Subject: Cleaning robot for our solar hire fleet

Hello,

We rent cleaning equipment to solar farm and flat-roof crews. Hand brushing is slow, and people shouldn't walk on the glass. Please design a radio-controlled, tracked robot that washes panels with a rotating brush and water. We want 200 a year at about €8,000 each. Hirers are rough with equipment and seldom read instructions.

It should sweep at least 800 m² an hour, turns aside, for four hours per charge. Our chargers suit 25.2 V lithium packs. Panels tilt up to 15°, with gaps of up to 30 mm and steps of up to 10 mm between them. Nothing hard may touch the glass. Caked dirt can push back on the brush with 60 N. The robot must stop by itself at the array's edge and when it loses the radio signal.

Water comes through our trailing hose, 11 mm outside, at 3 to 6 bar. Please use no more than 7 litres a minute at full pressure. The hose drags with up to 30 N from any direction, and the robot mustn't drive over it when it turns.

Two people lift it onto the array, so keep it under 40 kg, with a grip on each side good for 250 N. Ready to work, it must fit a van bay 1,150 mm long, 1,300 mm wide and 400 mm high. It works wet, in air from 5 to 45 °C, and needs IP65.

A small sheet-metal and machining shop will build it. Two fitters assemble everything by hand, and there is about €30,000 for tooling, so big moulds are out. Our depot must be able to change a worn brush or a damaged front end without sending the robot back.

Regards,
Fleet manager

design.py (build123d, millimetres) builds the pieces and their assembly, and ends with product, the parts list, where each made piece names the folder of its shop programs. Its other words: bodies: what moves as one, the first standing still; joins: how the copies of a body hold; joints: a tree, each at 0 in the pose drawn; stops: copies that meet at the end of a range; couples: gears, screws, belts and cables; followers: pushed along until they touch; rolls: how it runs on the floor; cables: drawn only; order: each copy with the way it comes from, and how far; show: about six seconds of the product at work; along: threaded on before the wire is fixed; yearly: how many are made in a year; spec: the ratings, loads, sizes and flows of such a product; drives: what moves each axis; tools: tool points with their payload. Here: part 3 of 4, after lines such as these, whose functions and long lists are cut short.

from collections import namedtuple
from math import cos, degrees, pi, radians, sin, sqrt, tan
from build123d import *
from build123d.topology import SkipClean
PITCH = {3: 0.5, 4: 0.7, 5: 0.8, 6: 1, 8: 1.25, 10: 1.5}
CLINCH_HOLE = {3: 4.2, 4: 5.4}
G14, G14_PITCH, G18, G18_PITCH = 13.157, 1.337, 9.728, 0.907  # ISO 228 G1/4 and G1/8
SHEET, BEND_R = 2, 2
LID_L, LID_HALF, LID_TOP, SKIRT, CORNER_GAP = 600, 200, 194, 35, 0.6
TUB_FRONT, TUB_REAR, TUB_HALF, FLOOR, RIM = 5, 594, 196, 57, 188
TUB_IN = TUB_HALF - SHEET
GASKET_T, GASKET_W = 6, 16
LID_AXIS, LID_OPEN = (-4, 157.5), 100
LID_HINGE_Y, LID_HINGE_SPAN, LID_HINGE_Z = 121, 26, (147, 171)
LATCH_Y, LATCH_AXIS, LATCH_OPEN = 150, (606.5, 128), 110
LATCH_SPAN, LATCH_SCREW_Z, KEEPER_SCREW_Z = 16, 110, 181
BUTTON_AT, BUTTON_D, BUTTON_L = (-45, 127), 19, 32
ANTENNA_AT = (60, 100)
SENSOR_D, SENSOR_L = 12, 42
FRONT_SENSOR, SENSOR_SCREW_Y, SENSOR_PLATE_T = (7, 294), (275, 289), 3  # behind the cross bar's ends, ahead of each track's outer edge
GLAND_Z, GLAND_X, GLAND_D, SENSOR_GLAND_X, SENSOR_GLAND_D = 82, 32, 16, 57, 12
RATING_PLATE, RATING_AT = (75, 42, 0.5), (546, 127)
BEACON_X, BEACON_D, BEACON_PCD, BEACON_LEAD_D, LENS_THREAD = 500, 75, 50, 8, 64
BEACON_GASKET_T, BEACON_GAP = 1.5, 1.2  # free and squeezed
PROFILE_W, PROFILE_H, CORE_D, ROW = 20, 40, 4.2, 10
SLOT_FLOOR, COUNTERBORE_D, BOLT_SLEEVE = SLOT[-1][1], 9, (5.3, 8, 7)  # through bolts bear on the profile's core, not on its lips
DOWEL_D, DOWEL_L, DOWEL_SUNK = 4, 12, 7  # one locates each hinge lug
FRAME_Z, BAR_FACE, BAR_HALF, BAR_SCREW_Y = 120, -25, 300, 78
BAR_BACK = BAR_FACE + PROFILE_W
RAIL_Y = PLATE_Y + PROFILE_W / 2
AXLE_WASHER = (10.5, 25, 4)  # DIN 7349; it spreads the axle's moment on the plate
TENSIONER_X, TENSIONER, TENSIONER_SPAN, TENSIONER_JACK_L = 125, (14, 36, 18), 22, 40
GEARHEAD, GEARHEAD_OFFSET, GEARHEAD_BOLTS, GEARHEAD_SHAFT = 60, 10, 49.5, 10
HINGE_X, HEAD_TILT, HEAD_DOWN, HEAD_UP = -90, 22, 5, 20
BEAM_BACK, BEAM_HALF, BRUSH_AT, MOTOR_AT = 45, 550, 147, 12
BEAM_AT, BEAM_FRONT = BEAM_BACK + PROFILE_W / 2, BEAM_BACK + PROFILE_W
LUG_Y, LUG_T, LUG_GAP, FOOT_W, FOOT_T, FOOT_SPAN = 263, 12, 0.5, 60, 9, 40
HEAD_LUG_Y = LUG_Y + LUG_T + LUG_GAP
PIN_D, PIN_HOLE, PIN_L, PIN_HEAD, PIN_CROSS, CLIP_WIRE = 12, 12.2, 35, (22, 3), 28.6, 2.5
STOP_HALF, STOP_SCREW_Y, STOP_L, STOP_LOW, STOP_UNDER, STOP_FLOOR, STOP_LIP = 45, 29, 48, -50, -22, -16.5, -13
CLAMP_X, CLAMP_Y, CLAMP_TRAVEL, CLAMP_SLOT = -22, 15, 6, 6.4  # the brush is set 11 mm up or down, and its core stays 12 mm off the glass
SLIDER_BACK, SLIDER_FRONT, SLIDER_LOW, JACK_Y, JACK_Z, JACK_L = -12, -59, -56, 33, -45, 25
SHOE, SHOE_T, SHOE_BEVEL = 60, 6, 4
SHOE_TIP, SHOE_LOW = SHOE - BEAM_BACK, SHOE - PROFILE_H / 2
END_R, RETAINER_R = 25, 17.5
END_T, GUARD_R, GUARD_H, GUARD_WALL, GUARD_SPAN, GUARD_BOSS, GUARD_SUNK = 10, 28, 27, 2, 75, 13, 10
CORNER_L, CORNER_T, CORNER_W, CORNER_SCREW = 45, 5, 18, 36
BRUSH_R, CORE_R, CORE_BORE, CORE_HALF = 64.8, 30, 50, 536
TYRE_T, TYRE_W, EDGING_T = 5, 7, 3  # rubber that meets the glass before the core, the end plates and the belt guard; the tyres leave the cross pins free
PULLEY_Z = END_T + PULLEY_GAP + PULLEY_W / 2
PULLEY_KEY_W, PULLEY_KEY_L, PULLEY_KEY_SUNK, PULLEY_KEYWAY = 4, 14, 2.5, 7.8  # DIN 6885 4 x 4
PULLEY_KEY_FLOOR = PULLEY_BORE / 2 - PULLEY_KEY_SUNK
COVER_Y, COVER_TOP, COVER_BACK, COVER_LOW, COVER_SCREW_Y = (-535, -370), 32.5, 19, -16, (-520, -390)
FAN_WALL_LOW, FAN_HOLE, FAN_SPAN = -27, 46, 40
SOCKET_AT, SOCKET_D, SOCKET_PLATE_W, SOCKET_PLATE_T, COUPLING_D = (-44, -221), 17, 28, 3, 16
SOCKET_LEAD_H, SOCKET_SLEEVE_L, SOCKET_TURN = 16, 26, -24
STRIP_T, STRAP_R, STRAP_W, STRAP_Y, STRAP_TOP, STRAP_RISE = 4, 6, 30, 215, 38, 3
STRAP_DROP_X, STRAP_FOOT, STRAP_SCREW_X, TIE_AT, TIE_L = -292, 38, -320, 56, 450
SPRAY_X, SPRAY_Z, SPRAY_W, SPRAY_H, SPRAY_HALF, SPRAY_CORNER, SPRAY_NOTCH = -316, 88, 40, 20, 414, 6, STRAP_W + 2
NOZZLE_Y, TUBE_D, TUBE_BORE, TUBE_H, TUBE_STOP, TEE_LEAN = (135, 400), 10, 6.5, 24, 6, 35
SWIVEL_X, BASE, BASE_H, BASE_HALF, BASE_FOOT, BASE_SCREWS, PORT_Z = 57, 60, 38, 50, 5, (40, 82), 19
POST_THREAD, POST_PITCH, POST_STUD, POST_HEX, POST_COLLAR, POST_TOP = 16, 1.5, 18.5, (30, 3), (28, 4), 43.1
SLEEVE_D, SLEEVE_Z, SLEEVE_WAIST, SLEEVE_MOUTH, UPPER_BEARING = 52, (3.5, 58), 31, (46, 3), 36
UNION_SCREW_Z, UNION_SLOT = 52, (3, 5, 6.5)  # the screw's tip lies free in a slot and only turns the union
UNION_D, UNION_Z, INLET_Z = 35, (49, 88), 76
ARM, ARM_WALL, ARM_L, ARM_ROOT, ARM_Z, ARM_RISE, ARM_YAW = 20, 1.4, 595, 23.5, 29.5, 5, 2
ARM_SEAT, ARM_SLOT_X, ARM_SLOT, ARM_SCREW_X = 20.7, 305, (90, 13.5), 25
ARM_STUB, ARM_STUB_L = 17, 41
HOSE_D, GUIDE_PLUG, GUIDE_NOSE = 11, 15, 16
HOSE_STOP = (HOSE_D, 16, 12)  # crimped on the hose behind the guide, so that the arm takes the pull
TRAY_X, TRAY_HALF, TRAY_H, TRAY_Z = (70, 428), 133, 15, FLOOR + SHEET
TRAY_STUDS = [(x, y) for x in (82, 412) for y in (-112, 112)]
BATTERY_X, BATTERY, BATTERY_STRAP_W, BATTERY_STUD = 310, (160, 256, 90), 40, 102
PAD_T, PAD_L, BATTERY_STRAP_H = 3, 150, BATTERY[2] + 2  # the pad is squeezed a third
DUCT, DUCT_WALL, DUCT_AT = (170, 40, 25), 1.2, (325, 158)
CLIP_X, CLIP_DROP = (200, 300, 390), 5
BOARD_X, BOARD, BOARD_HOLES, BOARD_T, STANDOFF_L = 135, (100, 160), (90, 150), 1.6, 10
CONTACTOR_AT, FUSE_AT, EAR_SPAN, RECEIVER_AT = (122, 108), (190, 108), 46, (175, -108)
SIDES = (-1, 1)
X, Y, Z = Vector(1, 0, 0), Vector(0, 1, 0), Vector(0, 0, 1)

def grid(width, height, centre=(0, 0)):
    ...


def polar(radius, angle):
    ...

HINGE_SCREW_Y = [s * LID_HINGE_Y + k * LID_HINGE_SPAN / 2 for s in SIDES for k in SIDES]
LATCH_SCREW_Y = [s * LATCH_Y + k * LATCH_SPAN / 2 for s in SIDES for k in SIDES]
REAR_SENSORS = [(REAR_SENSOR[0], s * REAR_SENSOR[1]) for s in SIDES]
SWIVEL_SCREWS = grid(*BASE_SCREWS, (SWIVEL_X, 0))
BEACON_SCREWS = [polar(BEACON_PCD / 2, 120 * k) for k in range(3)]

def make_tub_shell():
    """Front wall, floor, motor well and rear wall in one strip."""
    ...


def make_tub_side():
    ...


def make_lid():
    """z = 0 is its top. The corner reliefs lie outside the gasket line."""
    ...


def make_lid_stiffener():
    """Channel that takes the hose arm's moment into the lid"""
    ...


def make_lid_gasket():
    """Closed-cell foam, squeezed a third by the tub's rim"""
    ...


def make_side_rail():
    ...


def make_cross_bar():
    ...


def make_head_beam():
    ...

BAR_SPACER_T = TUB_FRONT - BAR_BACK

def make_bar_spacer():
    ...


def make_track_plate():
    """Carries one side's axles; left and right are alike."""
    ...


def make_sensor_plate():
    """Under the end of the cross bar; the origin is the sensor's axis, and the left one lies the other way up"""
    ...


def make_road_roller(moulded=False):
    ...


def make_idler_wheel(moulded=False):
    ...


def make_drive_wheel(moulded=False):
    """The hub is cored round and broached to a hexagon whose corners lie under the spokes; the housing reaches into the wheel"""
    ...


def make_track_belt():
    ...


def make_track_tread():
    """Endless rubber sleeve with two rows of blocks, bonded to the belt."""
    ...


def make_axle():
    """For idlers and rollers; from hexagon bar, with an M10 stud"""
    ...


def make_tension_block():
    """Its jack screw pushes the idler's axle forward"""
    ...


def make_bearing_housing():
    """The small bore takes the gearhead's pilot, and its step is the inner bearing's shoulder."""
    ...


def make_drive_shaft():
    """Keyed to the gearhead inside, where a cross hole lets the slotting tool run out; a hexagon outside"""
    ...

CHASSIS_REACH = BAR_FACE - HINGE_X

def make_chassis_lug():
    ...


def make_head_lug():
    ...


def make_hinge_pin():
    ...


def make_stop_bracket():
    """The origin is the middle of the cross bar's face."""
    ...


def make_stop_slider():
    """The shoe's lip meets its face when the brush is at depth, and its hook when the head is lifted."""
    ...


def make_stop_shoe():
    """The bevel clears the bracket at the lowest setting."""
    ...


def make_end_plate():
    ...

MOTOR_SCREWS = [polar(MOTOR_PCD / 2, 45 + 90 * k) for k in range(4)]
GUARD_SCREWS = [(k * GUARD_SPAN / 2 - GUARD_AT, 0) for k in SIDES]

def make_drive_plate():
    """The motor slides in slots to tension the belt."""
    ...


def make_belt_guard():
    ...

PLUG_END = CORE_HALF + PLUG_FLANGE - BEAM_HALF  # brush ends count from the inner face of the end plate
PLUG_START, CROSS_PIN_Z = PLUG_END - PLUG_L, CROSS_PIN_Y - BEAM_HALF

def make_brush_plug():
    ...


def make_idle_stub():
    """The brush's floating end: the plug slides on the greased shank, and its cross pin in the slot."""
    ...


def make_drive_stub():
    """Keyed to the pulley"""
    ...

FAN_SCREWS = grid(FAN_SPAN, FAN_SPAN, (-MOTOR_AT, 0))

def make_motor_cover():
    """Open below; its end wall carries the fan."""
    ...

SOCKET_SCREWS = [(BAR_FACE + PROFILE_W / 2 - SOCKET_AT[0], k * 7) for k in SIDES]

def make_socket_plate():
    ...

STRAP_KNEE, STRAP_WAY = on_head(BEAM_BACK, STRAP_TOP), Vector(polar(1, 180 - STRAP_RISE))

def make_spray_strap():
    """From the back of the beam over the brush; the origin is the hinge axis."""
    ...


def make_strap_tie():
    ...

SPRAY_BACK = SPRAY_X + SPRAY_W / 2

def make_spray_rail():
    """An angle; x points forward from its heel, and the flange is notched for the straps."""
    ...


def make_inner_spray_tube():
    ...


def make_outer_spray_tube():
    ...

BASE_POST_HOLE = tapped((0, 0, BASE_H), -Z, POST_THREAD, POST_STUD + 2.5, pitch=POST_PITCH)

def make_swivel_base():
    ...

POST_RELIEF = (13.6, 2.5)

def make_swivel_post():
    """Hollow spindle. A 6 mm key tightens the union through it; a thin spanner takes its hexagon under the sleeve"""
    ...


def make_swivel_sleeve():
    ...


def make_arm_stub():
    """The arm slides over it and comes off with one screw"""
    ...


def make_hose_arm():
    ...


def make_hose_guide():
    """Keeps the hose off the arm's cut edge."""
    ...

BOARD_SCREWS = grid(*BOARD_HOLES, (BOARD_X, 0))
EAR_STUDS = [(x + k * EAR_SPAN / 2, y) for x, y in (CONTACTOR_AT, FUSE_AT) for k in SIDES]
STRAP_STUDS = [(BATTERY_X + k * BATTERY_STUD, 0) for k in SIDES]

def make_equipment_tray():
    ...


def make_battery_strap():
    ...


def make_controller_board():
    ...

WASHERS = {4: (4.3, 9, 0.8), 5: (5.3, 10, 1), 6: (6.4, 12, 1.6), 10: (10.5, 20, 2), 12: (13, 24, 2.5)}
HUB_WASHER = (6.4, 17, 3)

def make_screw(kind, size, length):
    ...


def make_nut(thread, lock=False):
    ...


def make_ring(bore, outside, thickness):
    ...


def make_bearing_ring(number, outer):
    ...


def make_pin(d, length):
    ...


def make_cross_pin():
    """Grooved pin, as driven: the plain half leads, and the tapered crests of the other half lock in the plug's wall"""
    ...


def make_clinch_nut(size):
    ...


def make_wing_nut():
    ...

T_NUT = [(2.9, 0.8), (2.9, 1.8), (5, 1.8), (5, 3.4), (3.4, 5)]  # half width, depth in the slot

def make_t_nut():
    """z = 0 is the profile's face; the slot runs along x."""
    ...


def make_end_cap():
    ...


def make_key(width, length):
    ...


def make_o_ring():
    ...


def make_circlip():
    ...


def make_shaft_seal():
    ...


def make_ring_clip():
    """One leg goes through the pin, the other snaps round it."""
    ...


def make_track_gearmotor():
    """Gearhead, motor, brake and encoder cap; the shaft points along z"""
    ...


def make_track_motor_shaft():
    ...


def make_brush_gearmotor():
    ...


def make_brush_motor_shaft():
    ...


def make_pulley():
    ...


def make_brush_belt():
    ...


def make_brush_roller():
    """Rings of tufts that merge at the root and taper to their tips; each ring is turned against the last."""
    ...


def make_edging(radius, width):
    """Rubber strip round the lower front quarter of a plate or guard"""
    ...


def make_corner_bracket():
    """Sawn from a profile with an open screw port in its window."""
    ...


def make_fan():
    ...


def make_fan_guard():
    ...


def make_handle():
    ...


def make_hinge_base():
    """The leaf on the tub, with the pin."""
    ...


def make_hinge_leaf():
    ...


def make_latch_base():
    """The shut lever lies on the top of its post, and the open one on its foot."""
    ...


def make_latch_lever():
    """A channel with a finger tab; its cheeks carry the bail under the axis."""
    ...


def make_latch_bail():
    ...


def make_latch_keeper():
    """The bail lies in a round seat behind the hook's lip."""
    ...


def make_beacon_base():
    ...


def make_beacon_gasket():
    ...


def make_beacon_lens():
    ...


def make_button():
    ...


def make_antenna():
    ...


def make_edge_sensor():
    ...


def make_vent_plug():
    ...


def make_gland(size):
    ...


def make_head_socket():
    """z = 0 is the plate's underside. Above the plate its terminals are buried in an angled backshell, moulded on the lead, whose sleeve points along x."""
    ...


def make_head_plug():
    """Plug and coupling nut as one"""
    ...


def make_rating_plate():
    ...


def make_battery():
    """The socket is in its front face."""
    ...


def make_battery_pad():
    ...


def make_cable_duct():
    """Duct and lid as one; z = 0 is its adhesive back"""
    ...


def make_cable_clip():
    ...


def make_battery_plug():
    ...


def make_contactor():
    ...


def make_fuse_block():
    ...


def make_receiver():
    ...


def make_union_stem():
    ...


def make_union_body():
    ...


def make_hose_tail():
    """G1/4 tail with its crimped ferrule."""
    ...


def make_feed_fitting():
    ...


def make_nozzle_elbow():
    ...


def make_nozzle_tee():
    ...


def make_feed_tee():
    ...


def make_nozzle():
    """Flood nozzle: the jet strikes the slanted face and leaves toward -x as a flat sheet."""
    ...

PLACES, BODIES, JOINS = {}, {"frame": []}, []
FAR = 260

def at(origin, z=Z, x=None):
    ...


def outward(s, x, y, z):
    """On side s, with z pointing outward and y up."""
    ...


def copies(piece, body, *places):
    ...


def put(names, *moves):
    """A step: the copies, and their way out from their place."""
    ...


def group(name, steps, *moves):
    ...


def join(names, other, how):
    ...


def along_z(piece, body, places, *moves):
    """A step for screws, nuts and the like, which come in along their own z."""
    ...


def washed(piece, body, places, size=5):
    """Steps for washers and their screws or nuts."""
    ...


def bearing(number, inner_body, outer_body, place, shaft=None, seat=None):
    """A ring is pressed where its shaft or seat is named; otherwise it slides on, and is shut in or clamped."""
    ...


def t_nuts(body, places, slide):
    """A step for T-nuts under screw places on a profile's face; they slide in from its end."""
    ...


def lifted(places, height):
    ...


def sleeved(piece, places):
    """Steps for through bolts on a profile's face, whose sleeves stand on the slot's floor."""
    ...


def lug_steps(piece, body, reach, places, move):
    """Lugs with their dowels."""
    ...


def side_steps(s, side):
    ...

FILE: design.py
def tub_steps():
    shell = copies("Tub shell", "frame", Location())
    return [
        put(shell), put(join(copies("Stud M4x10", "frame", *[at((*p, FLOOR)) for p in TRAY_STUDS]), shell[0], "press"), Z * -60),
        put(join(copies("Clinch nut M4", "frame", *[at((TUB_FRONT + SHEET, y, LID_HINGE_Z[0]), X) for y in HINGE_SCREW_Y]), shell[0], "press"), X * 30, Z * FAR),
        put(join(copies("Clinch nut M3", "frame", *[at((TUB_REAR - SHEET, y, LATCH_SCREW_Z), -X) for y in LATCH_SCREW_Y]), shell[0], "press"), X * -30, Z * FAR),
        *(put(join(copies("Tub side", "frame", at((0, s * (TUB_IN + SHEET / 2) + SHEET / 2, 0), -Y, X)), shell[0], "weld"), Y * s * 60) for s in SIDES),  # TIG
        put(join(copies("Rating plate", "frame", outward(1, RATING_AT[0], TUB_HALF, RATING_AT[1])), "Tub side-2", "glue"), Y * 40)]  # self-adhesive


def front_steps():
    on_bar = lambda points: [at((BAR_FACE, y, z), -X) for y, z in points]
    to_tub, to_rails = (grid(2 * y, 2 * ROW, (0, FRAME_Z)) for y in (BAR_SCREW_Y, RAIL_Y))
    feet = on_bar([p for s in SIDES for p in grid(FOOT_SPAN, 2 * ROW, (s * LUG_Y, FRAME_Z))])
    stop_feet = on_bar(grid(2 * STOP_SCREW_Y, 2 * ROW, (0, FRAME_Z)))
    socket = at((*SOCKET_AT, FRAME_Z + PROFILE_H / 2), Z, X)
    socket_feet = [socket * Pos(*p) for p in SOCKET_SCREWS]
    middle, stop, under = BAR_FACE + PROFILE_W / 2, Pos(BAR_FACE, 0, FRAME_Z), FRAME_Z - PROFILE_H / 2
    sensor_feet = [at((middle, s * y, under), -Z) for s in SIDES for y in SENSOR_SCREW_Y]
    bar = copies("Cross bar", "frame", at((middle, 0, FRAME_Z), -Y, X))
    steps = [put(copies("Bar spacer", "frame", *[Pos(BAR_BACK + BAR_SPACER_T / 2, s * BAR_SCREW_Y, FRAME_Z) for s in SIDES]), X * -60)]
    steps += group("cross bar", [put(bar), t_nuts("frame", feet + stop_feet + socket_feet + sensor_feet, Y * 640),
                                 *(put(join(copies("End cap", "frame", outward(s, middle, BAR_HALF, FRAME_Z)), bar[0], "press"), Y * s * 30) for s in SIDES)], X * -80)
    steps += [along_z("Cap screw M5x30", "frame", lifted(on_bar(to_rails), -SLOT_FLOOR)), *sleeved("Cap screw M5x40", on_bar(to_tub)),
              along_z("Lock nut M5", "frame", [at((TUB_FRONT + SHEET, y, z), X) for y, z in to_tub], 25, Z * FAR),
              *lug_steps("Chassis lug", "frame", CHASSIS_REACH, [Pos(HINGE_X, s * LUG_Y, FRAME_Z) for s in SIDES], X * -80), along_z("Cap screw M5x14", "frame", lifted(feet, FOOT_T), 120),
              put(copies("Stop bracket", "frame", stop), X * -120), along_z("Cap screw M5x14", "frame", lifted(stop_feet, FOOT_T), 16, Z * 140),
              put(copies("Stop slider", "frame", stop), X * -120),
              along_z("Cap screw M5x25", "frame", [stop * at((-FOOT_T - JACK_L, s * JACK_Y, JACK_Z), -X) for s in SIDES], 120),
              *washed("Cap screw M5x16", "frame", [stop * Pos(CLAMP_X, s * CLAMP_Y, STOP_FLOOR) for s in SIDES]),
              put(copies("Socket plate", "frame", socket), Z * 80), along_z("Cap screw M5x8", "frame", lifted(socket_feet, SOCKET_PLATE_T)),
              put(copies("Head socket", "frame", HEAD_PLUG), Z * 80), along_z("Socket nut", "frame", [socket * Rot(X=180)])]
    for s, side in zip(SIDES, ("left", "right")):
        seat = Pos(FRONT_SENSOR[0], s * FRONT_SENSOR[1], under - SENSOR_PLATE_T)
        steps += group(f"{side} front sensor", [put(copies("Sensor plate", "frame", seat * at((0, 0, SENSOR_PLATE_T * (s < 0)), Z * s, X))),
                                                along_z("Edge sensor", "frame", [seat * Rot(X=180)]), along_z("Sensor nut", "frame", [seat * Pos(Z=SENSOR_PLATE_T)])], Z * -60)
    return steps + [along_z("Cap screw M5x8", "frame", lifted(sensor_feet, SENSOR_PLATE_T))]


def inside_steps():
    up, deck = Z * FAR, TRAY_Z + SHEET
    on_deck = lambda points, lift=0: [Pos(*p, deck + lift) for p in points]
    steps = []
    for piece, nut, place in (("Cable gland", "Thin nut M16", outward(-1, GLAND_X, TUB_HALF, GLAND_Z)), ("Vent plug", "Thin nut M16", outward(1, GLAND_X, TUB_HALF, GLAND_Z)),
                              *(("Sensor gland", "Gland nut M12", outward(s, SENSOR_GLAND_X, TUB_HALF, GLAND_Z) * Rot(Z=90)) for s in SIDES),
                              ("Main button", "Button nut", at((TUB_REAR, *BUTTON_AT), X)), ("Antenna", "Thin nut M12", at((TUB_REAR, *ANTENNA_AT), X))):
        steps += [along_z(piece, "frame", [place], 130), along_z(nut, "frame", [place * Pos(Z=-SHEET) * Rot(X=180)], 35, up)]
    steps += [along_z("Edge sensor", "frame", [at((*p, FLOOR), -Z) for p in REAR_SENSORS], 120), along_z("Sensor nut", "frame", [Pos(*p, TRAY_Z) for p in REAR_SENSORS], FAR)]
    for n, s in enumerate(SIDES, 1):
        steps += [put(join(copies("Cable duct", "frame", outward(-s, DUCT_AT[0], -TUB_IN, DUCT_AT[1])), f"Tub side-{n}", "glue"), Y * -s * 10, up)]  # self-adhesive
    tray = copies("Equipment tray", "frame", Pos(Z=TRAY_Z))
    pressed = [name for piece, points in (("Standoff M3x10", BOARD_SCREWS), ("Stud M4x10", EAR_STUDS), ("Stud M5x16", STRAP_STUDS)) for name in copies(piece, "frame", *on_deck(points, -SHEET))]
    steps += group("tray", [
        put(tray), put(join(pressed, tray[0], "press"), Z * -40), put(copies("Controller board", "frame", Pos(BOARD_X, 0, TRAY_Z + STANDOFF_L)), Z * 80),
        along_z("Button screw M3x6", "frame", on_deck(BOARD_SCREWS, STANDOFF_L - SHEET + BOARD_T)),
        put(copies("Contactor", "frame", *on_deck([CONTACTOR_AT])) + copies("Fuse block", "frame", *on_deck([FUSE_AT])), Z * 80), along_z("Lock nut M4", "frame", on_deck(EAR_STUDS, 2)),
        put(join(copies("Radio receiver", "frame", *on_deck([RECEIVER_AT])), tray[0], "glue"), Z * 80)], up)  # on foam tape
    battery, strap = (copies(piece, "frame", Pos(BATTERY_X, 0, deck)) for piece in ("Battery", "Battery strap"))
    pad = join(copies("Battery pad", "frame", Pos(BATTERY_X, 0, deck + BATTERY_STRAP_H)), strap[0], "glue")
    return steps + [along_z("Lock nut M4", "frame", on_deck(TRAY_STUDS), FAR), put(battery, up), *group("battery strap", [put(strap), put(pad, Z * -100)], up),
                    along_z("Wing nut M5", "frame", [p * Rot(Z=90) for p in on_deck(STRAP_STUDS, SHEET)], FAR),
                    put(join(copies("Battery plug", "frame", BATTERY_PLUG), battery[0], "press"), X * -15, up)]  # held by its sprung contacts


BATTERY_PLUG = Pos(BATTERY_X - BATTERY[0] / 2, 60, TRAY_Z + SHEET + 70)
SWIVEL_FOOT = Pos(SWIVEL_X, 0, LID_TOP + BASE_H)
SWIVEL = SWIVEL_FOOT * Rot(Z=ARM_YAW)
ARM_PLACE = SWIVEL * Pos(ARM_ROOT, 0, ARM_Z) * Rot(Y=-ARM_RISE)
FEED_FITTING = at((SWIVEL_X - BASE / 2, 0, LID_TOP + PORT_Z), -X)
HOSE_TAIL = SWIVEL * at((UNION_D / 2, 0, INLET_Z), X, Y)


def lid_steps():
    under, arm_way = LID_TOP - 2 * SHEET, ARM_PLACE.x_axis.direction
    hinges = [Pos(LID_AXIS[0], s * LID_HINGE_Y, LID_AXIS[1]) for s in SIDES]
    latches = [Pos(LATCH_AXIS[0], s * LATCH_Y, LATCH_AXIS[1]) for s in SIDES]
    post, sleeve, arm = copies("Swivel post", "lid", SWIVEL_FOOT), copies("Swivel sleeve", "hose arm", SWIVEL), copies("Hose arm", "hose arm", ARM_PLACE)
    turning = [put(sleeve), put(bearing(6805, "lid", "hose arm", SWIVEL_FOOT * Pos(Z=POST_COLLAR[1]), post[0], sleeve[0]), Z * -40),
               put(copies("Arm stub", "hose arm", ARM_PLACE), arm_way * 40), along_z("Cap screw M6x50", "hose arm", [ARM_PLACE * at((ARM_STUB_L, 0, 0), X)])]
    spindle = [put(post), *group("sleeve", turning, Z * 70),  # pressed on by a tube that passes the sleeve's waist
               put(bearing(6805, "lid", "hose arm", SWIVEL_FOOT * Pos(Z=UPPER_BEARING), post[0], sleeve[0]), Z * 50),
               put(copies("Union stem", "lid", SWIVEL_FOOT) + copies("Union body", "hose arm", SWIVEL), Z * 60),
               put(join(copies("Set screw M4x8", "hose arm", SWIVEL * at((UNION_D / 2 - 2 + 8, 0, UNION_SCREW_Z), X)), sleeve[0], "glue"), SWIVEL.x_axis.direction * 80)]  # thread locker
    swivel = [put(copies("Swivel base", "lid", Pos(SWIVEL_X, 0, LID_TOP))), *group("spindle", spindle, Z * 40),
              along_z("Hose tail", "hose arm", [HOSE_TAIL]), along_z("Feed fitting", "lid", [FEED_FITTING])]
    lid, stiffener, beacon = copies("Lid", "lid", Pos(Z=LID_TOP)), copies("Lid stiffener", "lid", Pos(Z=LID_TOP - SHEET)), Pos(BEACON_X, 0, LID_TOP)
    steps = [put(lid),
             put(join(copies("Clinch nut M4", "lid", *[at((SHEET, y, LID_HINGE_Z[1]), X) for y in HINGE_SCREW_Y]), lid[0], "press"), X * 20, Z * -60),
             put(join(copies("Clinch nut M3", "lid", *[at((LID_L - SHEET, y, KEEPER_SCREW_Z), -X) for y in LATCH_SCREW_Y]), lid[0], "press"), X * -20, Z * -60),
             put(join(copies("Lid gasket", "lid", Pos(LID_L / 2, 0, LID_TOP - SHEET - GASKET_T)), lid[0], "glue"), Z * -60),
             put(stiffener, Z * -60), put(join(copies("Cable clip", "lid", *[Pos(x, 0, under) for x in CLIP_X]), stiffener[0], "glue"), Z * -60),  # self-adhesive
             *group("swivel", swivel, Z * 60),
             along_z("Cap screw M5x16", "lid", [Pos(*p, LID_TOP + BASE_FOOT) for p in SWIVEL_SCREWS], 150), along_z("Lock nut M5", "lid", [at((*p, under), -Z) for p in SWIVEL_SCREWS]),
             *(put(copies(piece, "lid", beacon), Z * 150) for piece in ("Beacon gasket", "Beacon base", "Beacon lens")),
             along_z("Button screw M4x12", "lid", [at((BEACON_X + x, y, under), -Z) for x, y in BEACON_SCREWS]),
             put(copies("Latch keeper", "lid", *latches), X * 40), along_z("Button screw M3x6", "lid", [at((LID_L + 2, y, KEEPER_SCREW_Z), X) for y in LATCH_SCREW_Y])]
    steps += [put(copies("Hinge base", "frame", p) + copies("Hinge leaf", "lid", p), X * -40) for p in hinges]
    steps += [along_z("Countersunk screw M4x8", "lid", [at((LID_AXIS[0], y, LID_HINGE_Z[1]), -X) for y in HINGE_SCREW_Y])]
    guide = join(copies("Hose guide", "hose arm", ARM_PLACE * at((ARM_L, 0, 0), X, Y)), arm[0], "glue")
    return [*group("lid", steps, Z * 120), along_z("Countersunk screw M4x16", "frame", [at((LID_AXIS[0], y, LID_HINGE_Z[0]), -X) for y in HINGE_SCREW_Y], 150),
            *(put(copies("Latch base", "frame", p) + copies("Latch lever", f"{side} latch", p) + copies("Latch bail", f"{side} bail", p), Z * 3, X * 60)
              for p, side in zip(latches, ("left", "right"))),
            along_z("Button screw M3x6", "frame", [at((TUB_REAR + 2, y, LATCH_SCREW_Z), X) for y in LATCH_SCREW_Y]),
            *group("arm", [put(arm), put(copies("Hose stop", "hose arm", ARM_PLACE * at((ARM_L - GUIDE_PLUG, 0, 0), -X)), arm_way * 40), put(guide, arm_way * 40)], arm_way * 70, Z * 100), along_z("Button screw M4x6", "hose arm", [ARM_PLACE * at((ARM_SCREW_X, ARM / 2, 0), Y)], 30, Z * 100)]


HEAD = Pos(HINGE_X, 0, FRAME_Z) * Rot(Y=-HEAD_TILT)
HEAD_BACK, HEAD_TOP = HEAD.x_axis.direction, HEAD.z_axis.direction
FEED_TEE = Pos(SPRAY_X, 0, SPRAY_Z + TUBE_H) * Rot(Y=TEE_LEAN)


def head_end(s, forward, y=BEAM_HALF, up=0):
    return HEAD * outward(s, -forward, y, up)


def spray_steps():
    on_rail = lambda y, s: Pos(SPRAY_X, s * y, SPRAY_Z) * Rot(Z=90 + 90 * s)
    tee = copies("Feed tee", "head", FEED_TEE)
    line = [put(tee)]
    for s in SIDES:
        tube_at = lambda y: at((SPRAY_X, s * (y + TUBE_STOP), SPRAY_Z + TUBE_H), Y * s)
        inner, outer = copies("Inner spray tube", "head", tube_at(0)), copies("Outer spray tube", "head", tube_at(NOZZLE_Y[0]))
        branch, elbow = copies("Nozzle tee", "head", on_rail(NOZZLE_Y[0], s)), copies("Nozzle elbow", "head", on_rail(NOZZLE_Y[1], s))
        join(tee + branch, inner[0], "press")  # push fittings: a toothed collet grips the tube and an O-ring seals it
        join(branch + elbow, outer[0], "press")
        line += [put(names, Y * s * 50) for names in (inner, branch, outer, elbow)]
    straps = copies("Spray strap", "head", *[Pos(HINGE_X, s * STRAP_Y, FRAME_Z) for s in SIDES])
    middle = STRAP_KNEE + STRAP_WAY * TIE_AT
    tie = copies("Strap tie", "head", Pos(HINGE_X + middle.X, 0, FRAME_Z + middle.Y) * Rot(Y=STRAP_RISE))
    join(straps, tie[0], "weld")  # TIG, from below
    bolts = [Pos(STRAP_SCREW_X, s * STRAP_Y, SPRAY_Z) for s in SIDES]
    return [put(tie), put(straps, Z * 100), put(copies("Spray rail", "head", Pos(SPRAY_BACK, 0, SPRAY_Z - STRIP_T) * Rot(Z=180)), Z * -40),
            along_z("Cap screw M5x16", "head", lifted(bolts, STRIP_T)), along_z("Lock nut M5", "head", [p * Pos(Z=-STRIP_T) * Rot(X=180) for p in bolts]),
            *group("spray line", line, Z * 100), put(copies("Nozzle", "head", *[Pos(SPRAY_X, s * y, SPRAY_Z - STRIP_T) for y in NOZZLE_Y for s in SIDES]), Z * -50)]

def head_steps():
    on_back = lambda points: [HEAD * at((-BEAM_BACK, y, z), X) for y, z in points]
    feet = on_back([p for s in SIDES for p in grid(FOOT_SPAN, 2 * ROW, (s * HEAD_LUG_Y, 0))])
    shoe_feet, strap_feet = on_back(grid(2 * STOP_SCREW_Y, 2 * ROW)), on_back(grid(2 * STRAP_Y, 2 * ROW))
    cover_feet = [HEAD * Pos(-BEAM_AT, y, PROFILE_H / 2) for y in COVER_SCREW_Y]
    corner_feet = [HEAD * at((-BEAM_FRONT, s * (BEAM_HALF - CORNER_SCREW), ROW), -X) for s in SIDES]
    steps = [put(copies("Head beam", "head", HEAD * at((-BEAM_AT, 0, 0), -Y, X))), t_nuts("head", feet + shoe_feet + strap_feet + cover_feet + corner_feet, Y * 1120),
             *lug_steps("Head lug", "head", BEAM_BACK, [HEAD * Pos(Y=s * HEAD_LUG_Y) * Rot(Z=180) for s in SIDES], HEAD_BACK * 60), along_z("Cap screw M5x14", "head", lifted(feet, FOOT_T), 100),
             put(copies("Stop shoe", "head", HEAD * at((-BEAM_BACK, 0, -SHOE_LOW), -Y, X)), HEAD_BACK * 100), *washed("Cap screw M5x12", "head", lifted(shoe_feet, SHOE_T)),
             put(copies("Corner bracket", "head", *[HEAD * at((-BEAM_FRONT, s * BEAM_HALF, ROW), Z * s, -X) for s in SIDES]), HEAD_BACK * -60),
             along_z("Cap screw M5x10", "head", lifted(corner_feet, CORNER_T))]

    roller = copies("Brush roller", "brush", head_end(-1, BRUSH_AT, 0))
    brush, stubs = [put(roller)], {}
    turns_with = {-1: "brush", 1: "idle stub"}
    under = (HEAD_BACK + HEAD_TOP) * -30
    for s, stub in ((-1, "Drive stub"), (1, "Idle stub")):
        end = head_end(s, BRUSH_AT)
        stubs[s] = copies(stub, turns_with[s], end)
        plug = copies("Brush plug", "brush", end)
        pin = join(copies("Cross pin", "brush", end * at((-CORE_R, 0, CROSS_PIN_Z), X)), plug[0], "press")
        if s < 0:
            join(pin, stubs[s][0], "press")
        tyre = join(copies("Core tyre", "brush", end * Pos(Z=PLUG_END - TYRE_W)), plug[0], "glue")
        brush += [put(plug, Y * s * 60), put(stubs[s], Y * s * 60), put(pin, HEAD_BACK * -s * 110), put(tyre, Y * s * 60)]
    steps += group("brush", brush, HEAD_BACK * -120)
    for s, piece in ((-1, "Drive plate"), (1, "End plate")):
        plate = copies(piece, "head", head_end(s, 0))
        edging = join(copies(f"{piece} edging", "head", head_end(s, BRUSH_AT) * Rot(Z=45 * s - 45)), plate[0], "glue")  # self-adhesive
        steps += group(piece.lower(), [put(plate), put(edging, under), put(bearing(6001, turns_with[s], "head", head_end(s, BRUSH_AT), stubs[s][0], plate[0]), Y * s * -30),
                                       *washed("Button screw M4x6", "head", [head_end(-s, BRUSH_AT + k * RETAINER_R, -BEAM_HALF) for k in SIDES], 4)], Y * s * 60)
        steps += [along_z("Button screw M5x25", "head", [head_end(s, BEAM_AT, BEAM_HALF + END_T, k * ROW) for k in SIDES])]
    steps += [put(copies("Lock nut M5", "head", *[head_end(-s, BEAM_FRONT + CORNER_SCREW, CORNER_T - BEAM_HALF, ROW) for s in SIDES]), HEAD_TOP * 80),
              *(along_z("Button screw M5x25", "head", [head_end(s, BEAM_FRONT + CORNER_SCREW, BEAM_HALF + END_T, ROW)]) for s in SIDES)]

    motor = head_end(-1, MOTOR_AT)
    pulleys = [("brush motor", motor * Pos(Z=PULLEY_Z)), ("brush", head_end(-1, BRUSH_AT) * Pos(Z=PULLEY_Z))]
    steps += [put(copies("Brush gearmotor", "head", motor) + copies("Brush motor shaft", "brush motor", motor), Y * 45, HEAD_TOP * 120),
              *washed("Hexagon bolt M4x20", "head", [motor * Pos(*p, END_T) for p in MOTOR_SCREWS], 4),
              put(copies("Pulley key", "brush", pulleys[1][1] * at((PULLEY_KEY_FLOOR, 0, 0), X, Z)), HEAD_BACK * 20, Y * -40)]
    for body, place in pulleys:
        steps += group(f"{body} pulley", [put(copies("Pulley", body, place)), along_z("Set screw M4x8", body, [place * at((PULLEY_KEY_FLOOR + PULLEY_KEY_W + 8, 0, 0), X)], 40)], Y * -60)
    guard = head_end(-1, 0, BEAM_HALF + END_T)
    steps += [{"put": copies("Brush belt", "head", pulleys[1][1]), "in_place": "wound"},  # endless: it slides on together with its pulleys
              put(copies("Belt guard", "head", guard), Y * -60), along_z("Cap screw M4x25", "head", [guard * Pos(*p, GUARD_H - GUARD_SUNK) for p in GUARD_SCREWS]),
              put(join(copies("Belt guard edging", "head", guard * Pos(X=-BRUSH_AT) * Rot(Z=-90)), "Belt guard-1", "glue"), under)]  # self-adhesive

    wall = lambda x, z, lift=0: HEAD * at((x, COVER_Y[1] + lift, z), Y, X)
    cover = [put(copies("Motor cover", "head", HEAD)), put(copies("Fan", "head", wall(-MOTOR_AT, 0, -SHEET - 10)), HEAD_TOP * -90),
             put(copies("Fan guard", "head", wall(-MOTOR_AT, 0)), Y * 40), along_z("Button screw M4x12", "head", [wall(*p, 2) for p in FAN_SCREWS])]
    steps += [*group("motor cover", cover, HEAD_TOP * 120), *washed("Cap screw M5x8", "head", lifted(cover_feet, SHEET)),
              *group("spray bar", spray_steps(), HEAD_TOP * 12, Z * 200), *washed("Cap screw M5x10", "head", lifted(strap_feet, STRIP_T))]
    steps = group("head", steps, X * -250)
    for s in SIDES:
        place = outward(s, HINGE_X, HEAD_LUG_Y + LUG_T / 2, FRAME_Z)
        pin = copies("Hinge pin", "frame", place)
        steps += [put(pin, Y * s * 45, Z * 150), along_z("Washer M12", "frame", [outward(-s, HINGE_X, LUG_T / 2 - LUG_Y, FRAME_Z)], 20, Z * 150),
                  put(join(copies("Ring clip", "frame", at((HINGE_X, s * (HEAD_LUG_Y + LUG_T / 2 - PIN_CROSS), FRAME_Z), -Y, X)), pin[0], "snap"), Z * 100)]
    return steps + [put(copies("Head plug", "frame", HEAD_PLUG), Z * -120)]


HEAD_PLUG = at((*SOCKET_AT, FRAME_Z + PROFILE_H / 2), -Z, Vector(polar(1, SOCKET_TURN)))
ORDER = [*tub_steps(), *side_steps(-1, "left"), *side_steps(1, "right"), *front_steps(), *inside_steps(), *lid_steps(), *head_steps()]


def placed(piece, shape):
    return [place * shape for place in PLACES[piece]]


if __name__ == "__main__":
    assembly = Compound(children=[
        *placed("Tub shell", make_tub_shell()),  # Tub shell
        *placed("Tub side", make_tub_side()),  # Tub side
        *placed("Rating plate", make_rating_plate()),  # Rating plate
        *placed("Axle", make_axle()),  # Axle
        *placed("Axle washer", make_ring(*AXLE_WASHER)),  # Axle washer
        *placed("Tension block", make_tension_block()),  # Tension block
        *placed("Track plate", make_track_plate()),  # Track plate
        *placed("Side rail", make_side_rail()),  # Side rail
        *placed("End cap", make_end_cap()),  # End cap
        *placed("Bearing housing", make_bearing_housing()),  # Bearing housing
        *placed("Drive shaft", make_drive_shaft()),  # Drive shaft
        *placed("Circlip", make_circlip()),  # Circlip
        *placed("Shaft seal", make_shaft_seal()),  # Shaft seal
        *placed("O-ring", make_o_ring()),  # O-ring
        *placed("Track gearmotor", make_track_gearmotor()),  # Track gearmotor
        *placed("Track motor shaft", make_track_motor_shaft()),  # Track motor shaft
        *placed("Drive wheel", make_drive_wheel()),  # Drive wheel
        *placed("Idler wheel", make_idler_wheel()),  # Idler wheel
        *placed("Road roller", make_road_roller()),  # Road roller
        *placed("Track belt", make_track_belt()),  # Track belt
        *placed("Track tread", make_track_tread()),  # Track tread
        *placed("Handle", make_handle()),  # Handle
        *placed("Cross bar", make_cross_bar()),  # Cross bar
        *placed("Bar spacer", make_bar_spacer()),  # Bar spacer
        *placed("Bolt sleeve", make_ring(*BOLT_SLEEVE)),  # Bolt sleeve
        *placed("Dowel", make_pin(DOWEL_D, DOWEL_L)),  # Dowel
        *placed("Chassis lug", make_chassis_lug()),  # Chassis lug
        *placed("Stop bracket", make_stop_bracket()),  # Stop bracket
        *placed("Stop slider", make_stop_slider()),  # Stop slider
        *placed("Socket plate", make_socket_plate()),  # Socket plate
        *placed("Head socket", make_head_socket()),  # Head socket
        *placed("Cable gland", make_gland(GLAND_D)),  # Cable gland
        *placed("Vent plug", make_vent_plug()),  # Vent plug
        *placed("Main button", make_button()),  # Main button
        *placed("Antenna", make_antenna()),  # Antenna
        *placed("Edge sensor", make_edge_sensor()),  # Edge sensor
        *placed("Sensor plate", make_sensor_plate()),  # Sensor plate
        *placed("Sensor nut", make_nut("M12x1")),  # Sensor nut
        *placed("Sensor gland", make_gland(SENSOR_GLAND_D)),  # Sensor gland
        *placed("Gland nut M12", make_nut("M12x1.5")),  # Gland nut M12
        *placed("Cable duct", make_cable_duct()),  # Cable duct
        *placed("Equipment tray", make_equipment_tray()),  # Equipment tray
        *placed("Controller board", make_controller_board()),  # Controller board
        *placed("Contactor", make_contactor()),  # Contactor
        *placed("Fuse block", make_fuse_block()),  # Fuse block
        *placed("Radio receiver", make_receiver()),  # Radio receiver
        *placed("Battery", make_battery()),  # Battery
        *placed("Battery strap", make_battery_strap()),  # Battery strap
        *placed("Battery pad", make_battery_pad()),  # Battery pad
        *placed("Battery plug", make_battery_plug()),  # Battery plug
        *placed("Swivel post", make_swivel_post()),  # Swivel post
        *placed("Swivel sleeve", make_swivel_sleeve()),  # Swivel sleeve
        *placed("Hose arm", make_hose_arm()),  # Hose arm
        *placed("Arm stub", make_arm_stub()),  # Arm stub
        *placed("Union stem", make_union_stem()),  # Union stem
        *placed("Union body", make_union_body()),  # Union body
        *placed("Swivel base", make_swivel_base()),  # Swivel base
        *placed("Hose tail", make_hose_tail()),  # Hose tail
        *placed("Feed fitting", make_feed_fitting()),  # Feed fitting
        *placed("Lid", make_lid()),  # Lid
        *placed("Lid stiffener", make_lid_stiffener()),  # Lid stiffener
        *placed("Lid gasket", make_lid_gasket()),  # Lid gasket
        *placed("Cable clip", make_cable_clip()),  # Cable clip
        *placed("Beacon gasket", make_beacon_gasket()),  # Beacon gasket
        *placed("Beacon base", make_beacon_base()),  # Beacon base
        *placed("Beacon lens", make_beacon_lens()),  # Beacon lens
        *placed("Latch keeper", make_latch_keeper()),  # Latch keeper
        *placed("Hinge base", make_hinge_base()),  # Hinge base
        *placed("Hinge leaf", make_hinge_leaf()),  # Hinge leaf
        *placed("Hose guide", make_hose_guide()),  # Hose guide
        *placed("Hose stop", make_ring(*HOSE_STOP)),  # Hose stop
        *placed("Latch base", make_latch_base()),  # Latch base
        *placed("Latch lever", make_latch_lever()),  # Latch lever
        *placed("Latch bail", make_latch_bail()),  # Latch bail
        *placed("Head beam", make_head_beam()),  # Head beam
        *placed("Head lug", make_head_lug()),  # Head lug
        *placed("Stop shoe", make_stop_shoe()),  # Stop shoe
        *placed("Corner bracket", make_corner_bracket()),  # Corner bracket
        *placed("Brush roller", make_brush_roller()),  # Brush roller
        *placed("Drive stub", make_drive_stub()),  # Drive stub
        *placed("Cross pin", make_cross_pin()),  # Cross pin
        *placed("Brush plug", make_brush_plug()),  # Brush plug
        *placed("Core tyre", make_ring(2 * CORE_R, 2 * (CORE_R + TYRE_T), TYRE_W)),  # Core tyre
        *placed("Idle stub", make_idle_stub()),  # Idle stub
        *placed("Drive plate", make_drive_plate()),  # Drive plate
        *placed("End plate", make_end_plate()),  # End plate
        *placed("Drive plate edging", make_edging(GUARD_R, END_T)),  # Drive plate edging
        *placed("End plate edging", make_edging(END_R, END_T)),  # End plate edging
        *placed("Brush gearmotor", make_brush_gearmotor()),  # Brush gearmotor
        *placed("Brush motor shaft", make_brush_motor_shaft()),  # Brush motor shaft
        *placed("Pulley key", make_key(PULLEY_KEY_W, PULLEY_KEY_L)),  # Pulley key
        *placed("Pulley", make_pulley()),  # Pulley
        *placed("Brush belt", make_brush_belt()),  # Brush belt
        *placed("Belt guard", make_belt_guard()),  # Belt guard
        *placed("Belt guard edging", make_edging(GUARD_R, GUARD_H)),  # Belt guard edging
        *placed("Motor cover", make_motor_cover()),  # Motor cover
        *placed("Fan", make_fan()),  # Fan
        *placed("Fan guard", make_fan_guard()),  # Fan guard
        *placed("Feed tee", make_feed_tee()),  # Feed tee
        *placed("Inner spray tube", make_inner_spray_tube()),  # Inner spray tube
        *placed("Outer spray tube", make_outer_spray_tube()),  # Outer spray tube
        *placed("Nozzle tee", make_nozzle_tee()),  # Nozzle tee
        *placed("Nozzle elbow", make_nozzle_elbow()),  # Nozzle elbow
        *placed("Spray strap", make_spray_strap()),  # Spray strap
        *placed("Strap tie", make_strap_tie()),  # Strap tie
        *placed("Spray rail", make_spray_rail()),  # Spray rail
        *placed("Nozzle", make_nozzle()),  # Nozzle
        *placed("Hinge pin", make_hinge_pin()),  # Hinge pin
        *placed("Ring clip", make_ring_clip()),  # Ring clip
        *placed("Head plug", make_head_plug()),  # Head plug
        *placed("Bearing 6001 inner ring", make_bearing_ring(6001, outer=False)),  # Bearing 6001 inner ring
        *placed("Bearing 6001 outer ring", make_bearing_ring(6001, outer=True)),  # Bearing 6001 outer ring
        *placed("Bearing 6201 inner ring", make_bearing_ring(6201, outer=False)),  # Bearing 6201 inner ring
        *placed("Bearing 6201 outer ring", make_bearing_ring(6201, outer=True)),  # Bearing 6201 outer ring
        *placed("Bearing 6804 inner ring", make_bearing_ring(6804, outer=False)),  # Bearing 6804 inner ring
        *placed("Bearing 6804 outer ring", make_bearing_ring(6804, outer=True)),  # Bearing 6804 outer ring
        *placed("Bearing 6805 inner ring", make_bearing_ring(6805, outer=False)),  # Bearing 6805 inner ring
        *placed("Bearing 6805 outer ring", make_bearing_ring(6805, outer=True)),  # Bearing 6805 outer ring
        *placed("Bearing 6900 inner ring", make_bearing_ring(6900, outer=False)),  # Bearing 6900 inner ring
        *placed("Bearing 6900 outer ring", make_bearing_ring(6900, outer=True)),  # Bearing 6900 outer ring
        *placed("Button nut", make_nut("M19x1")),  # Button nut
        *placed("Button screw M3x6", make_screw("ISO7380", 3, 6)),  # Button screw M3x6
        *placed("Button screw M4x12", make_screw("ISO7380", 4, 12)),  # Button screw M4x12
        *placed("Button screw M4x6", make_screw("ISO7380", 4, 6)),  # Button screw M4x6
        *placed("Button screw M5x25", make_screw("ISO7380", 5, 25)),  # Button screw M5x25
        *placed("Button screw M6x12", make_screw("ISO7380", 6, 12)),  # Button screw M6x12
        *placed("Cap screw M4x25", make_screw("ISO4762", 4, 25)),  # Cap screw M4x25
        *placed("Cap screw M5x10", make_screw("ISO4762", 5, 10)),  # Cap screw M5x10
        *placed("Cap screw M5x12", make_screw("ISO4762", 5, 12)),  # Cap screw M5x12
        *placed("Cap screw M5x14", make_screw("ISO4762", 5, 14)),  # Cap screw M5x14
        *placed("Cap screw M5x16", make_screw("ISO4762", 5, 16)),  # Cap screw M5x16
        *placed("Cap screw M5x20", make_screw("ISO4762", 5, 20)),  # Cap screw M5x20
        *placed("Cap screw M5x25", make_screw("ISO4762", 5, 25)),  # Cap screw M5x25
        *placed("Cap screw M5x30", make_screw("ISO4762", 5, 30)),  # Cap screw M5x30
        *placed("Cap screw M5x40", make_screw("ISO4762", 5, 40)),  # Cap screw M5x40
        *placed("Cap screw M5x8", make_screw("ISO4762", 5, 8)),  # Cap screw M5x8
        *placed("Cap screw M6x50", make_screw("ISO4762", 6, 50)),  # Cap screw M6x50
        *placed("Clinch nut M3", make_clinch_nut(3)),  # Clinch nut M3
        *placed("Clinch nut M4", make_clinch_nut(4)),  # Clinch nut M4
        *placed("Countersunk screw M4x16", make_screw("ISO10642", 4, 16)),  # Countersunk screw M4x16
        *placed("Countersunk screw M4x8", make_screw("ISO10642", 4, 8)),  # Countersunk screw M4x8
        *placed("Hexagon bolt M4x20", make_screw("ISO4017", 4, 20)),  # Hexagon bolt M4x20
        *placed("Hexagon bolt M6x40", make_screw("ISO4017", 6, TENSIONER_JACK_L)),  # Hexagon bolt M6x40
        *placed("Hub washer", make_ring(*HUB_WASHER)),  # Hub washer
        *placed("Lock nut M10", make_nut("M10", lock=True)),  # Lock nut M10
        *placed("Lock nut M4", make_nut("M4", lock=True)),  # Lock nut M4
        *placed("Lock nut M5", make_nut("M5", lock=True)),  # Lock nut M5
        *placed("Nut M6", make_nut("M6")),  # Nut M6
        *placed("Set screw M4x8", make_screw("ISO4026", 4, 8)),  # Set screw M4x8
        *placed("Socket nut", make_nut("M17x1")),  # Socket nut
        *placed("Standoff M3x10", make_ring(3, CLINCH_HOLE[3], STANDOFF_L)),  # Standoff M3x10
        *placed("Stud M4x10", make_pin(4, 10)),  # Stud M4x10
        *placed("Stud M5x16", make_pin(5, 16)),  # Stud M5x16
        *placed("T-nut M5", make_t_nut()),  # T-nut M5
        *placed("Thin nut M12", make_nut("M12x1")),  # Thin nut M12
        *placed("Thin nut M16", make_nut("M16x1.5")),  # Thin nut M16
        *placed("Washer M10", make_ring(*WASHERS[10])),  # Washer M10
        *placed("Washer M12", make_ring(*WASHERS[12])),  # Washer M12
        *placed("Washer M4", make_ring(*WASHERS[4])),  # Washer M4
        *placed("Washer M5", make_ring(*WASHERS[5])),  # Washer M5
        *placed("Washer M6", make_ring(*WASHERS[6])),  # Washer M6
        *placed("Wing nut M5", make_wing_nut()),  # Wing nut M5
    ])


# ---------------------------------------------------------------- product

BLACK, BRIGHT, STEEL, WHITE = "#141416 paint", "aluminium", "stainless steel", "#ecebe0 plastic"
SHEET_AL, BAR_AL, PROFILE_AL, SHAFT_STEEL = "aluminium 5052-H32", "aluminium 6061-T6", "aluminium 6063-T6", "stainless steel 303"


def made(material, finish, *names):
    return {name: {"folder": name.lower().replace(" ", "_"), "material": material, "finish": finish} for name in names}


def unit(name, material, finish, grams, *threads, **more):
    return {"bought": name, "material": material, "finish": finish, "grams": grams, **({"threads": list(threads)} if threads else {}), **more}


def thread(male, d, pitch, start, end):
    return {"male": male, "d": d, "pitch": pitch, "from": list(start), "to": list(end)}


def on_axis(male, d, pitch, start, end, centre=(0, 0)):
    return thread(male, d, pitch, (*centre, start), (*centre, end))


STANDARDS = {"Cap screw": "ISO4762", "Button screw": "ISO7380", "Countersunk screw": "ISO10642", "Set screw": "ISO4026", "Hexagon bolt": "ISO4017", "Lock nut": "ISO10511",
             "Nut": "ISO4032", "Wing nut": "DIN315", "Washer": "ISO7089", "Clinch nut": "CLINCH", "Stud": "STUD", "Standoff": "STANDOFF"}
TRACK_MOTOR = "DC gear motor 24 V 60 W 3200 rpm 50:1, 60 mm frame, with power-off brake and Hall encoder"
BRUSH_MOTOR = "DC planetary gear motor 24 V 150 W 3000 rpm 10:1, 56 mm, keyed shaft, IP65"
UNION = "rotary union G1/4, 90 degrees, brass, stem with 6 mm hexagon socket, anti-rotation slot, EPDM seal, 25 bar"
HINGE, LATCH = "offset hinge 40 mm with 100 degree stop, black zinc", "over-centre toggle latch with wire bail, stainless"
PIECES = {
    **made(SHEET_AL, BLACK, "Tub shell", "Tub side", "Lid", "Socket plate", "Sensor plate"), **made(SHEET_AL, "#2c2d30 paint", "Motor cover"),
    **made(SHEET_AL, BRIGHT, "Lid stiffener", "Equipment tray", "Battery strap", "Spray strap"),
    **made(PROFILE_AL, BLACK, "Side rail", "Cross bar"), **made(PROFILE_AL, BRIGHT, "Head beam", "Hose arm", "Strap tie", "Spray rail"),
    **made(BAR_AL, BLACK, "Track plate", "Bar spacer", "Tension block", "Bearing housing", "Swivel base"),
    **made(BAR_AL, BRIGHT, "Brush plug", "Chassis lug", "Head lug", "Stop bracket", "Stop slider", "Stop shoe", "End plate", "Drive plate", "Belt guard", "Swivel sleeve", "Arm stub"),
    **made(SHAFT_STEEL, STEEL, "Axle", "Drive shaft", "Hinge pin", "Drive stub", "Idle stub", "Swivel post"),
    **made("PBT-GF30", WHITE, "Drive wheel", "Idler wheel", "Road roller"),
    **made("PA6", "black plastic", "Inner spray tube", "Outer spray tube"), **made("PA12", "#22a852 plastic", "Hose guide"),
    **made("rubber NR", "#c8323a plastic", "Track tread"), **made("foam", "black rubber", "Lid gasket"), **made("FR4", "green plastic", "Controller board"),
    **{name: {"bought": f"{STANDARDS[kind]} {size}", "finish": STEEL} for name in PLACES for kind, _, size in [name.rpartition(" ")] if kind in STANDARDS},
    **{name: {"bought": f"BEARING {name.split()[1]}", "material": "stainless steel 420", "finish": STEEL} for name in PLACES if name.endswith(" ring")},  # all run wet
    "Thin nut M12": {"bought": "ISO4035 M12x1", "finish": STEEL}, "Thin nut M16": {"bought": "ISO4035 M16x1.5", "finish": STEEL}, "Cable gland": {"bought": "GLAND M16", "finish": "black plastic"},
    "Cross pin": unit("grooved pin ISO 8745 5 x 60, half-length taper grooved, A1", "stainless steel 303", STEEL, 9),
    "Dowel": {"bought": "ISO2338 4x12", "finish": STEEL}, "O-ring": {"bought": "ORING 30x3", "material": "rubber NBR"},
    "Sensor gland": {"bought": "GLAND M12", "finish": "black plastic"}, "Gland nut M12": {"bought": "ISO4035 M12x1.5", "finish": STEEL},
    "Axle washer": unit("thick washer DIN 7349 M10, A2", "stainless steel 304", STEEL, 13),
    "Bolt sleeve": unit("spacer sleeve 5.3 x 8 x 7, A2", "stainless steel 304", STEEL, 1.6),
    "Circlip": unit("circlip DIN 472 32 x 1.2, stainless", "stainless spring steel 301", STEEL, 2.6, flexible=True),
    "Hose stop": unit("crimp ferrule for 11 mm hose", BAR_AL, BRIGHT, 3.5),
    "Rating plate": unit("self-adhesive rating plate 75 x 42, blank", SHEET_AL, BRIGHT, 5),
    "Hub washer": unit("thick washer DIN 7349 M6, A2", "stainless steel 304", STEEL, 5),
    "T-nut M5": unit("T-slot nut M5 with spring ball, slot 6, A2", "stainless steel 304", STEEL, 2, on_axis(False, 5, PITCH[5], -T_NUT[0][1], -T_NUT[-1][1])),
    "End cap": unit("end cap for 20 x 40 profile", "PA6", "black plastic", 3),
    "Corner bracket": unit("gusseted corner bracket 45 x 45 x 18", PROFILE_AL, BRIGHT, 23),
    "Pulley key": unit("parallel key DIN 6885 A 4 x 4 x 14, A4", "stainless steel 316", STEEL, 2),
    "Shaft seal": unit("shaft seal DIN 3760 A 20 x 32 x 7, NBR, stainless spring", "rubber NBR", "black rubber", 5),
    "Ring clip": unit("spring clip with ring, 2.5 wire, for a 12 mm pin", "stainless spring steel 301", STEEL, 4, flexible=True),
    "Track belt": unit("timing belt T10 1040 x 70, corded rubber, with guide rib", "rubber CR", "black rubber", 330),
    "Brush belt": unit("timing belt HTD 390-5M-15", "rubber CR", "black rubber", 22),
    "Pulley": unit("timing pulley HTD 5M, 24 teeth, 15 wide, bore 12 with keyway", BAR_AL, BRIGHT, 52, thread(False, 4, PITCH[4], (16.4, 0, 0), (PULLEY_KEYWAY, 0, 0))),
    "Track gearmotor": unit(TRACK_MOTOR, "aluminium A380", "#55585c paint", 1850,
                            *(on_axis(False, 5, PITCH[5], 0, -12, p) for p in grid(GEARHEAD_BOLTS, GEARHEAD_BOLTS, (0, GEARHEAD_OFFSET)))),
    "Track motor shaft": unit(TRACK_MOTOR, "steel C45", "steel", 28),
    "Brush gearmotor": unit(BRUSH_MOTOR, "mild steel S235", BLACK, 1800, *(on_axis(False, 4, PITCH[4], 0, -12, p) for p in MOTOR_SCREWS)),
    "Brush motor shaft": unit(BRUSH_MOTOR, "steel C45", "steel", 45),
    "Brush roller": unit("roller brush 130 x 1050, soft 0.2 mm nylon bristles tufted in a 60 x 50 PP tube", "PA6", "#efecd8 plastic", 2300),
    "Core tyre": unit("soft EPDM ring 60 x 70 x 7", "rubber EPDM", "black rubber", 8),
    "End plate edging": unit("self-adhesive soft EPDM strip 10 x 3, 42 long", "rubber EPDM", "black rubber", 1.4),
    "Drive plate edging": unit("self-adhesive soft EPDM strip 10 x 3, 46 long", "rubber EPDM", "black rubber", 1.6),
    "Belt guard edging": unit("self-adhesive soft EPDM strip 27 x 3, 46 long", "rubber EPDM", "black rubber", 4.3),
    "Fan": unit("fan 50 x 50 x 10, 24 V 2 W, IP67, with M4 inserts and rectifier", "PBT-GF30", "black plastic", 22, *(on_axis(False, 4, PITCH[4], 10, 0, p) for p in grid(FAN_SPAN, FAN_SPAN))),
    "Fan guard": unit("wire fan guard 50 mm", "stainless steel 304", "chrome", 7),
    "Handle": unit("bridge handle, 132 mm between screws", "PA6-GF30", "black plastic", 55),
    "Hinge base": unit(HINGE, "zinc", BLACK, 36), "Hinge leaf": unit(HINGE, "zinc", BLACK, 20),
    "Latch base": unit(LATCH, "stainless steel 304", STEEL, 28), "Latch lever": unit(LATCH, "stainless steel 304", STEEL, 12), "Latch bail": unit(LATCH, "stainless steel 304", STEEL, 5),
    "Latch keeper": unit("keeper for a draw latch, stainless", "stainless steel 304", STEEL, 10),
    "Beacon base": unit("LED warning beacon 24 V 2 W, 70 mm, IP65, with brass inserts", "ABS", "#d8d8d8 plastic", 55, on_axis(True, LENS_THREAD, 1.5, 15, 9),
                        *(on_axis(False, 4, PITCH[4], BEACON_GAP, 10, p) for p in BEACON_SCREWS)),
    "Beacon gasket": unit("flat gasket for the beacon, EPDM, 1.5 thick", "rubber EPDM", "black rubber", 7),
    "Beacon lens": unit("red screw-on lens for the beacon", "PC", "#ee1c2e plastic", 25, on_axis(False, LENS_THREAD, 1.5, 9, 16)),
    "Main button": unit("latching push button 19 mm, 24 V 5 A, IP67, start and stop", "stainless steel 304", STEEL, 28, on_axis(True, BUTTON_D, 1, 0, -20)),
    "Button nut": unit("panel nut M19 x 1", "brass C360", "chrome", 4, on_axis(False, BUTTON_D, 1, 0, 3)),
    "Antenna": unit("puck antenna 2.4 GHz, M12 stud, IP67", "ABS", "black plastic", 20, on_axis(True, 12, 1, 0, -14)),
    "Edge sensor": unit("ultrasonic sensor M12, 20 to 150 mm, 24 V 0.5 W, NPN, IP67, with moulded-in lead and sealing washer", "PBT-GF30", "black plastic", 25, on_axis(True, SENSOR_D, 1, 0, -30)),
    "Sensor nut": unit("panel nut M12 x 1", "PA6", "black plastic", 1, on_axis(False, SENSOR_D, 1, 0, 6)),
    "Vent plug": unit("pressure-equalising vent plug M16 x 1.5, IP67", "PA6", "black plastic", 5, on_axis(True, GLAND_D, 1.5, 0, -10)),
    "Head socket": unit("circular cable socket, angled, overmoulded on its lead, with mounting thread, 2 poles, 16 A, keyed, IP68 all round", "PA6", "black plastic", 20,
                        on_axis(True, SOCKET_D, 1, 4.5, -SOCKET_PLATE_T), on_axis(True, COUPLING_D, 1, 13, 4.5)),
    "Socket nut": unit("panel nut M17 x 1", "PA6", "black plastic", 2, on_axis(False, SOCKET_D, 1, 0, 4)),
    "Head plug": unit("circular cable plug with coupling nut, 2 poles, 16 A, keyed, IP68", "PA6", "black plastic", 20, on_axis(False, COUPLING_D, 1, 5, 13)),
    "Battery": unit("lithium-ion battery pack 25.2 V 32 Ah, with 40 A protection board (BMS), thermistor and XT60 socket", "ABS", "#2456a8 plastic", 5000),
    "Battery plug": unit("XT60 plug, 2 poles, keyed, 60 A", "PA6", "yellow plastic", 6),
    "Contactor": unit("DC contactor 40 A, coil 24 V 2 W", "PBT-GF30 V0", "black plastic", 70),
    "Fuse block": unit("two-way blade fuse block with 30 A and 3 A fuses, 58 V", "PA6 V0", "black plastic", 30),
    "Battery pad": unit("self-adhesive foam tape 40 x 3, 150 long", "foam", "black rubber", 3),
    "Cable duct": unit("self-adhesive slotted cable duct 40 x 25 with lid, 170 long", "PVC", "grey plastic", 30),
    "Cable clip": unit("self-adhesive clip for a 4 mm cable", "PA6", "black plastic", 1),
    "Radio receiver": unit("radio receiver 2.4 GHz, serial output and telemetry, 5 V 0.3 W, fail-safe", "ABS", "black plastic", 15),
    "Union stem": unit(UNION, "stainless steel 304", STEEL, 40, on_axis(True, G14, G14_PITCH, POST_TOP, POST_TOP - 10)),
    "Union body": unit(UNION, "brass CW617N", "brass", 270, thread(False, G14, G14_PITCH, (UNION_D / 2, 0, INLET_Z), (UNION_D / 2 - 11, 0, INLET_Z))),
    "Hose tail": unit("hose tail G1/4 with crimped ferrule, for 11 mm hose", "stainless steel 304", STEEL, 45, on_axis(True, G14, G14_PITCH, 0, -9)),
    "Feed fitting": unit("push fitting G1/4 to 10 mm tube, 10 bar", "brass CW617N", "brass", 22, on_axis(True, G14, G14_PITCH, 0, -9)),
    "Feed tee": unit("push fitting tee, 10 mm tube, 10 bar", "PBT-GF30", "black plastic", 18),
    "Nozzle tee": unit("push fitting swivel branch tee G1/8, 10 mm tube, 10 bar", "PBT-GF30", "black plastic", 26, on_axis(True, G18, G18_PITCH, 0, -STRIP_T - 6)),
    "Nozzle elbow": unit("push fitting swivel elbow G1/8, 10 mm tube, 10 bar", "PBT-GF30", "black plastic", 20, on_axis(True, G18, G18_PITCH, 0, -STRIP_T - 6)),
    "Nozzle": unit("flood nozzle G1/8, 130 degree fan deflected 75 degrees, 1 L/min at 3 bar", "stainless steel 303", STEEL, 10, on_axis(False, G18, G18_PITCH, 0, -8)),
}
PIECES["Swivel post"]["threads"] = [on_axis(True, POST_THREAD, POST_PITCH, -POST_RELIEF[1], -POST_STUD)]
PIECES["Swivel base"]["threads"] = [on_axis(False, POST_THREAD, POST_PITCH, BASE_H, BASE_H - BASE_POST_HOLE.thread_depth)]


def hinge(name, on, moves, point, axis, **more):
    return {"name": name, "type": "hinge", "on": on, "moves": moves, "at": list(point), "axis": list(axis), **more}


JOINTS, COUPLES, FOLLOWERS, DRIVES, STOPS = [], [], [], [], []
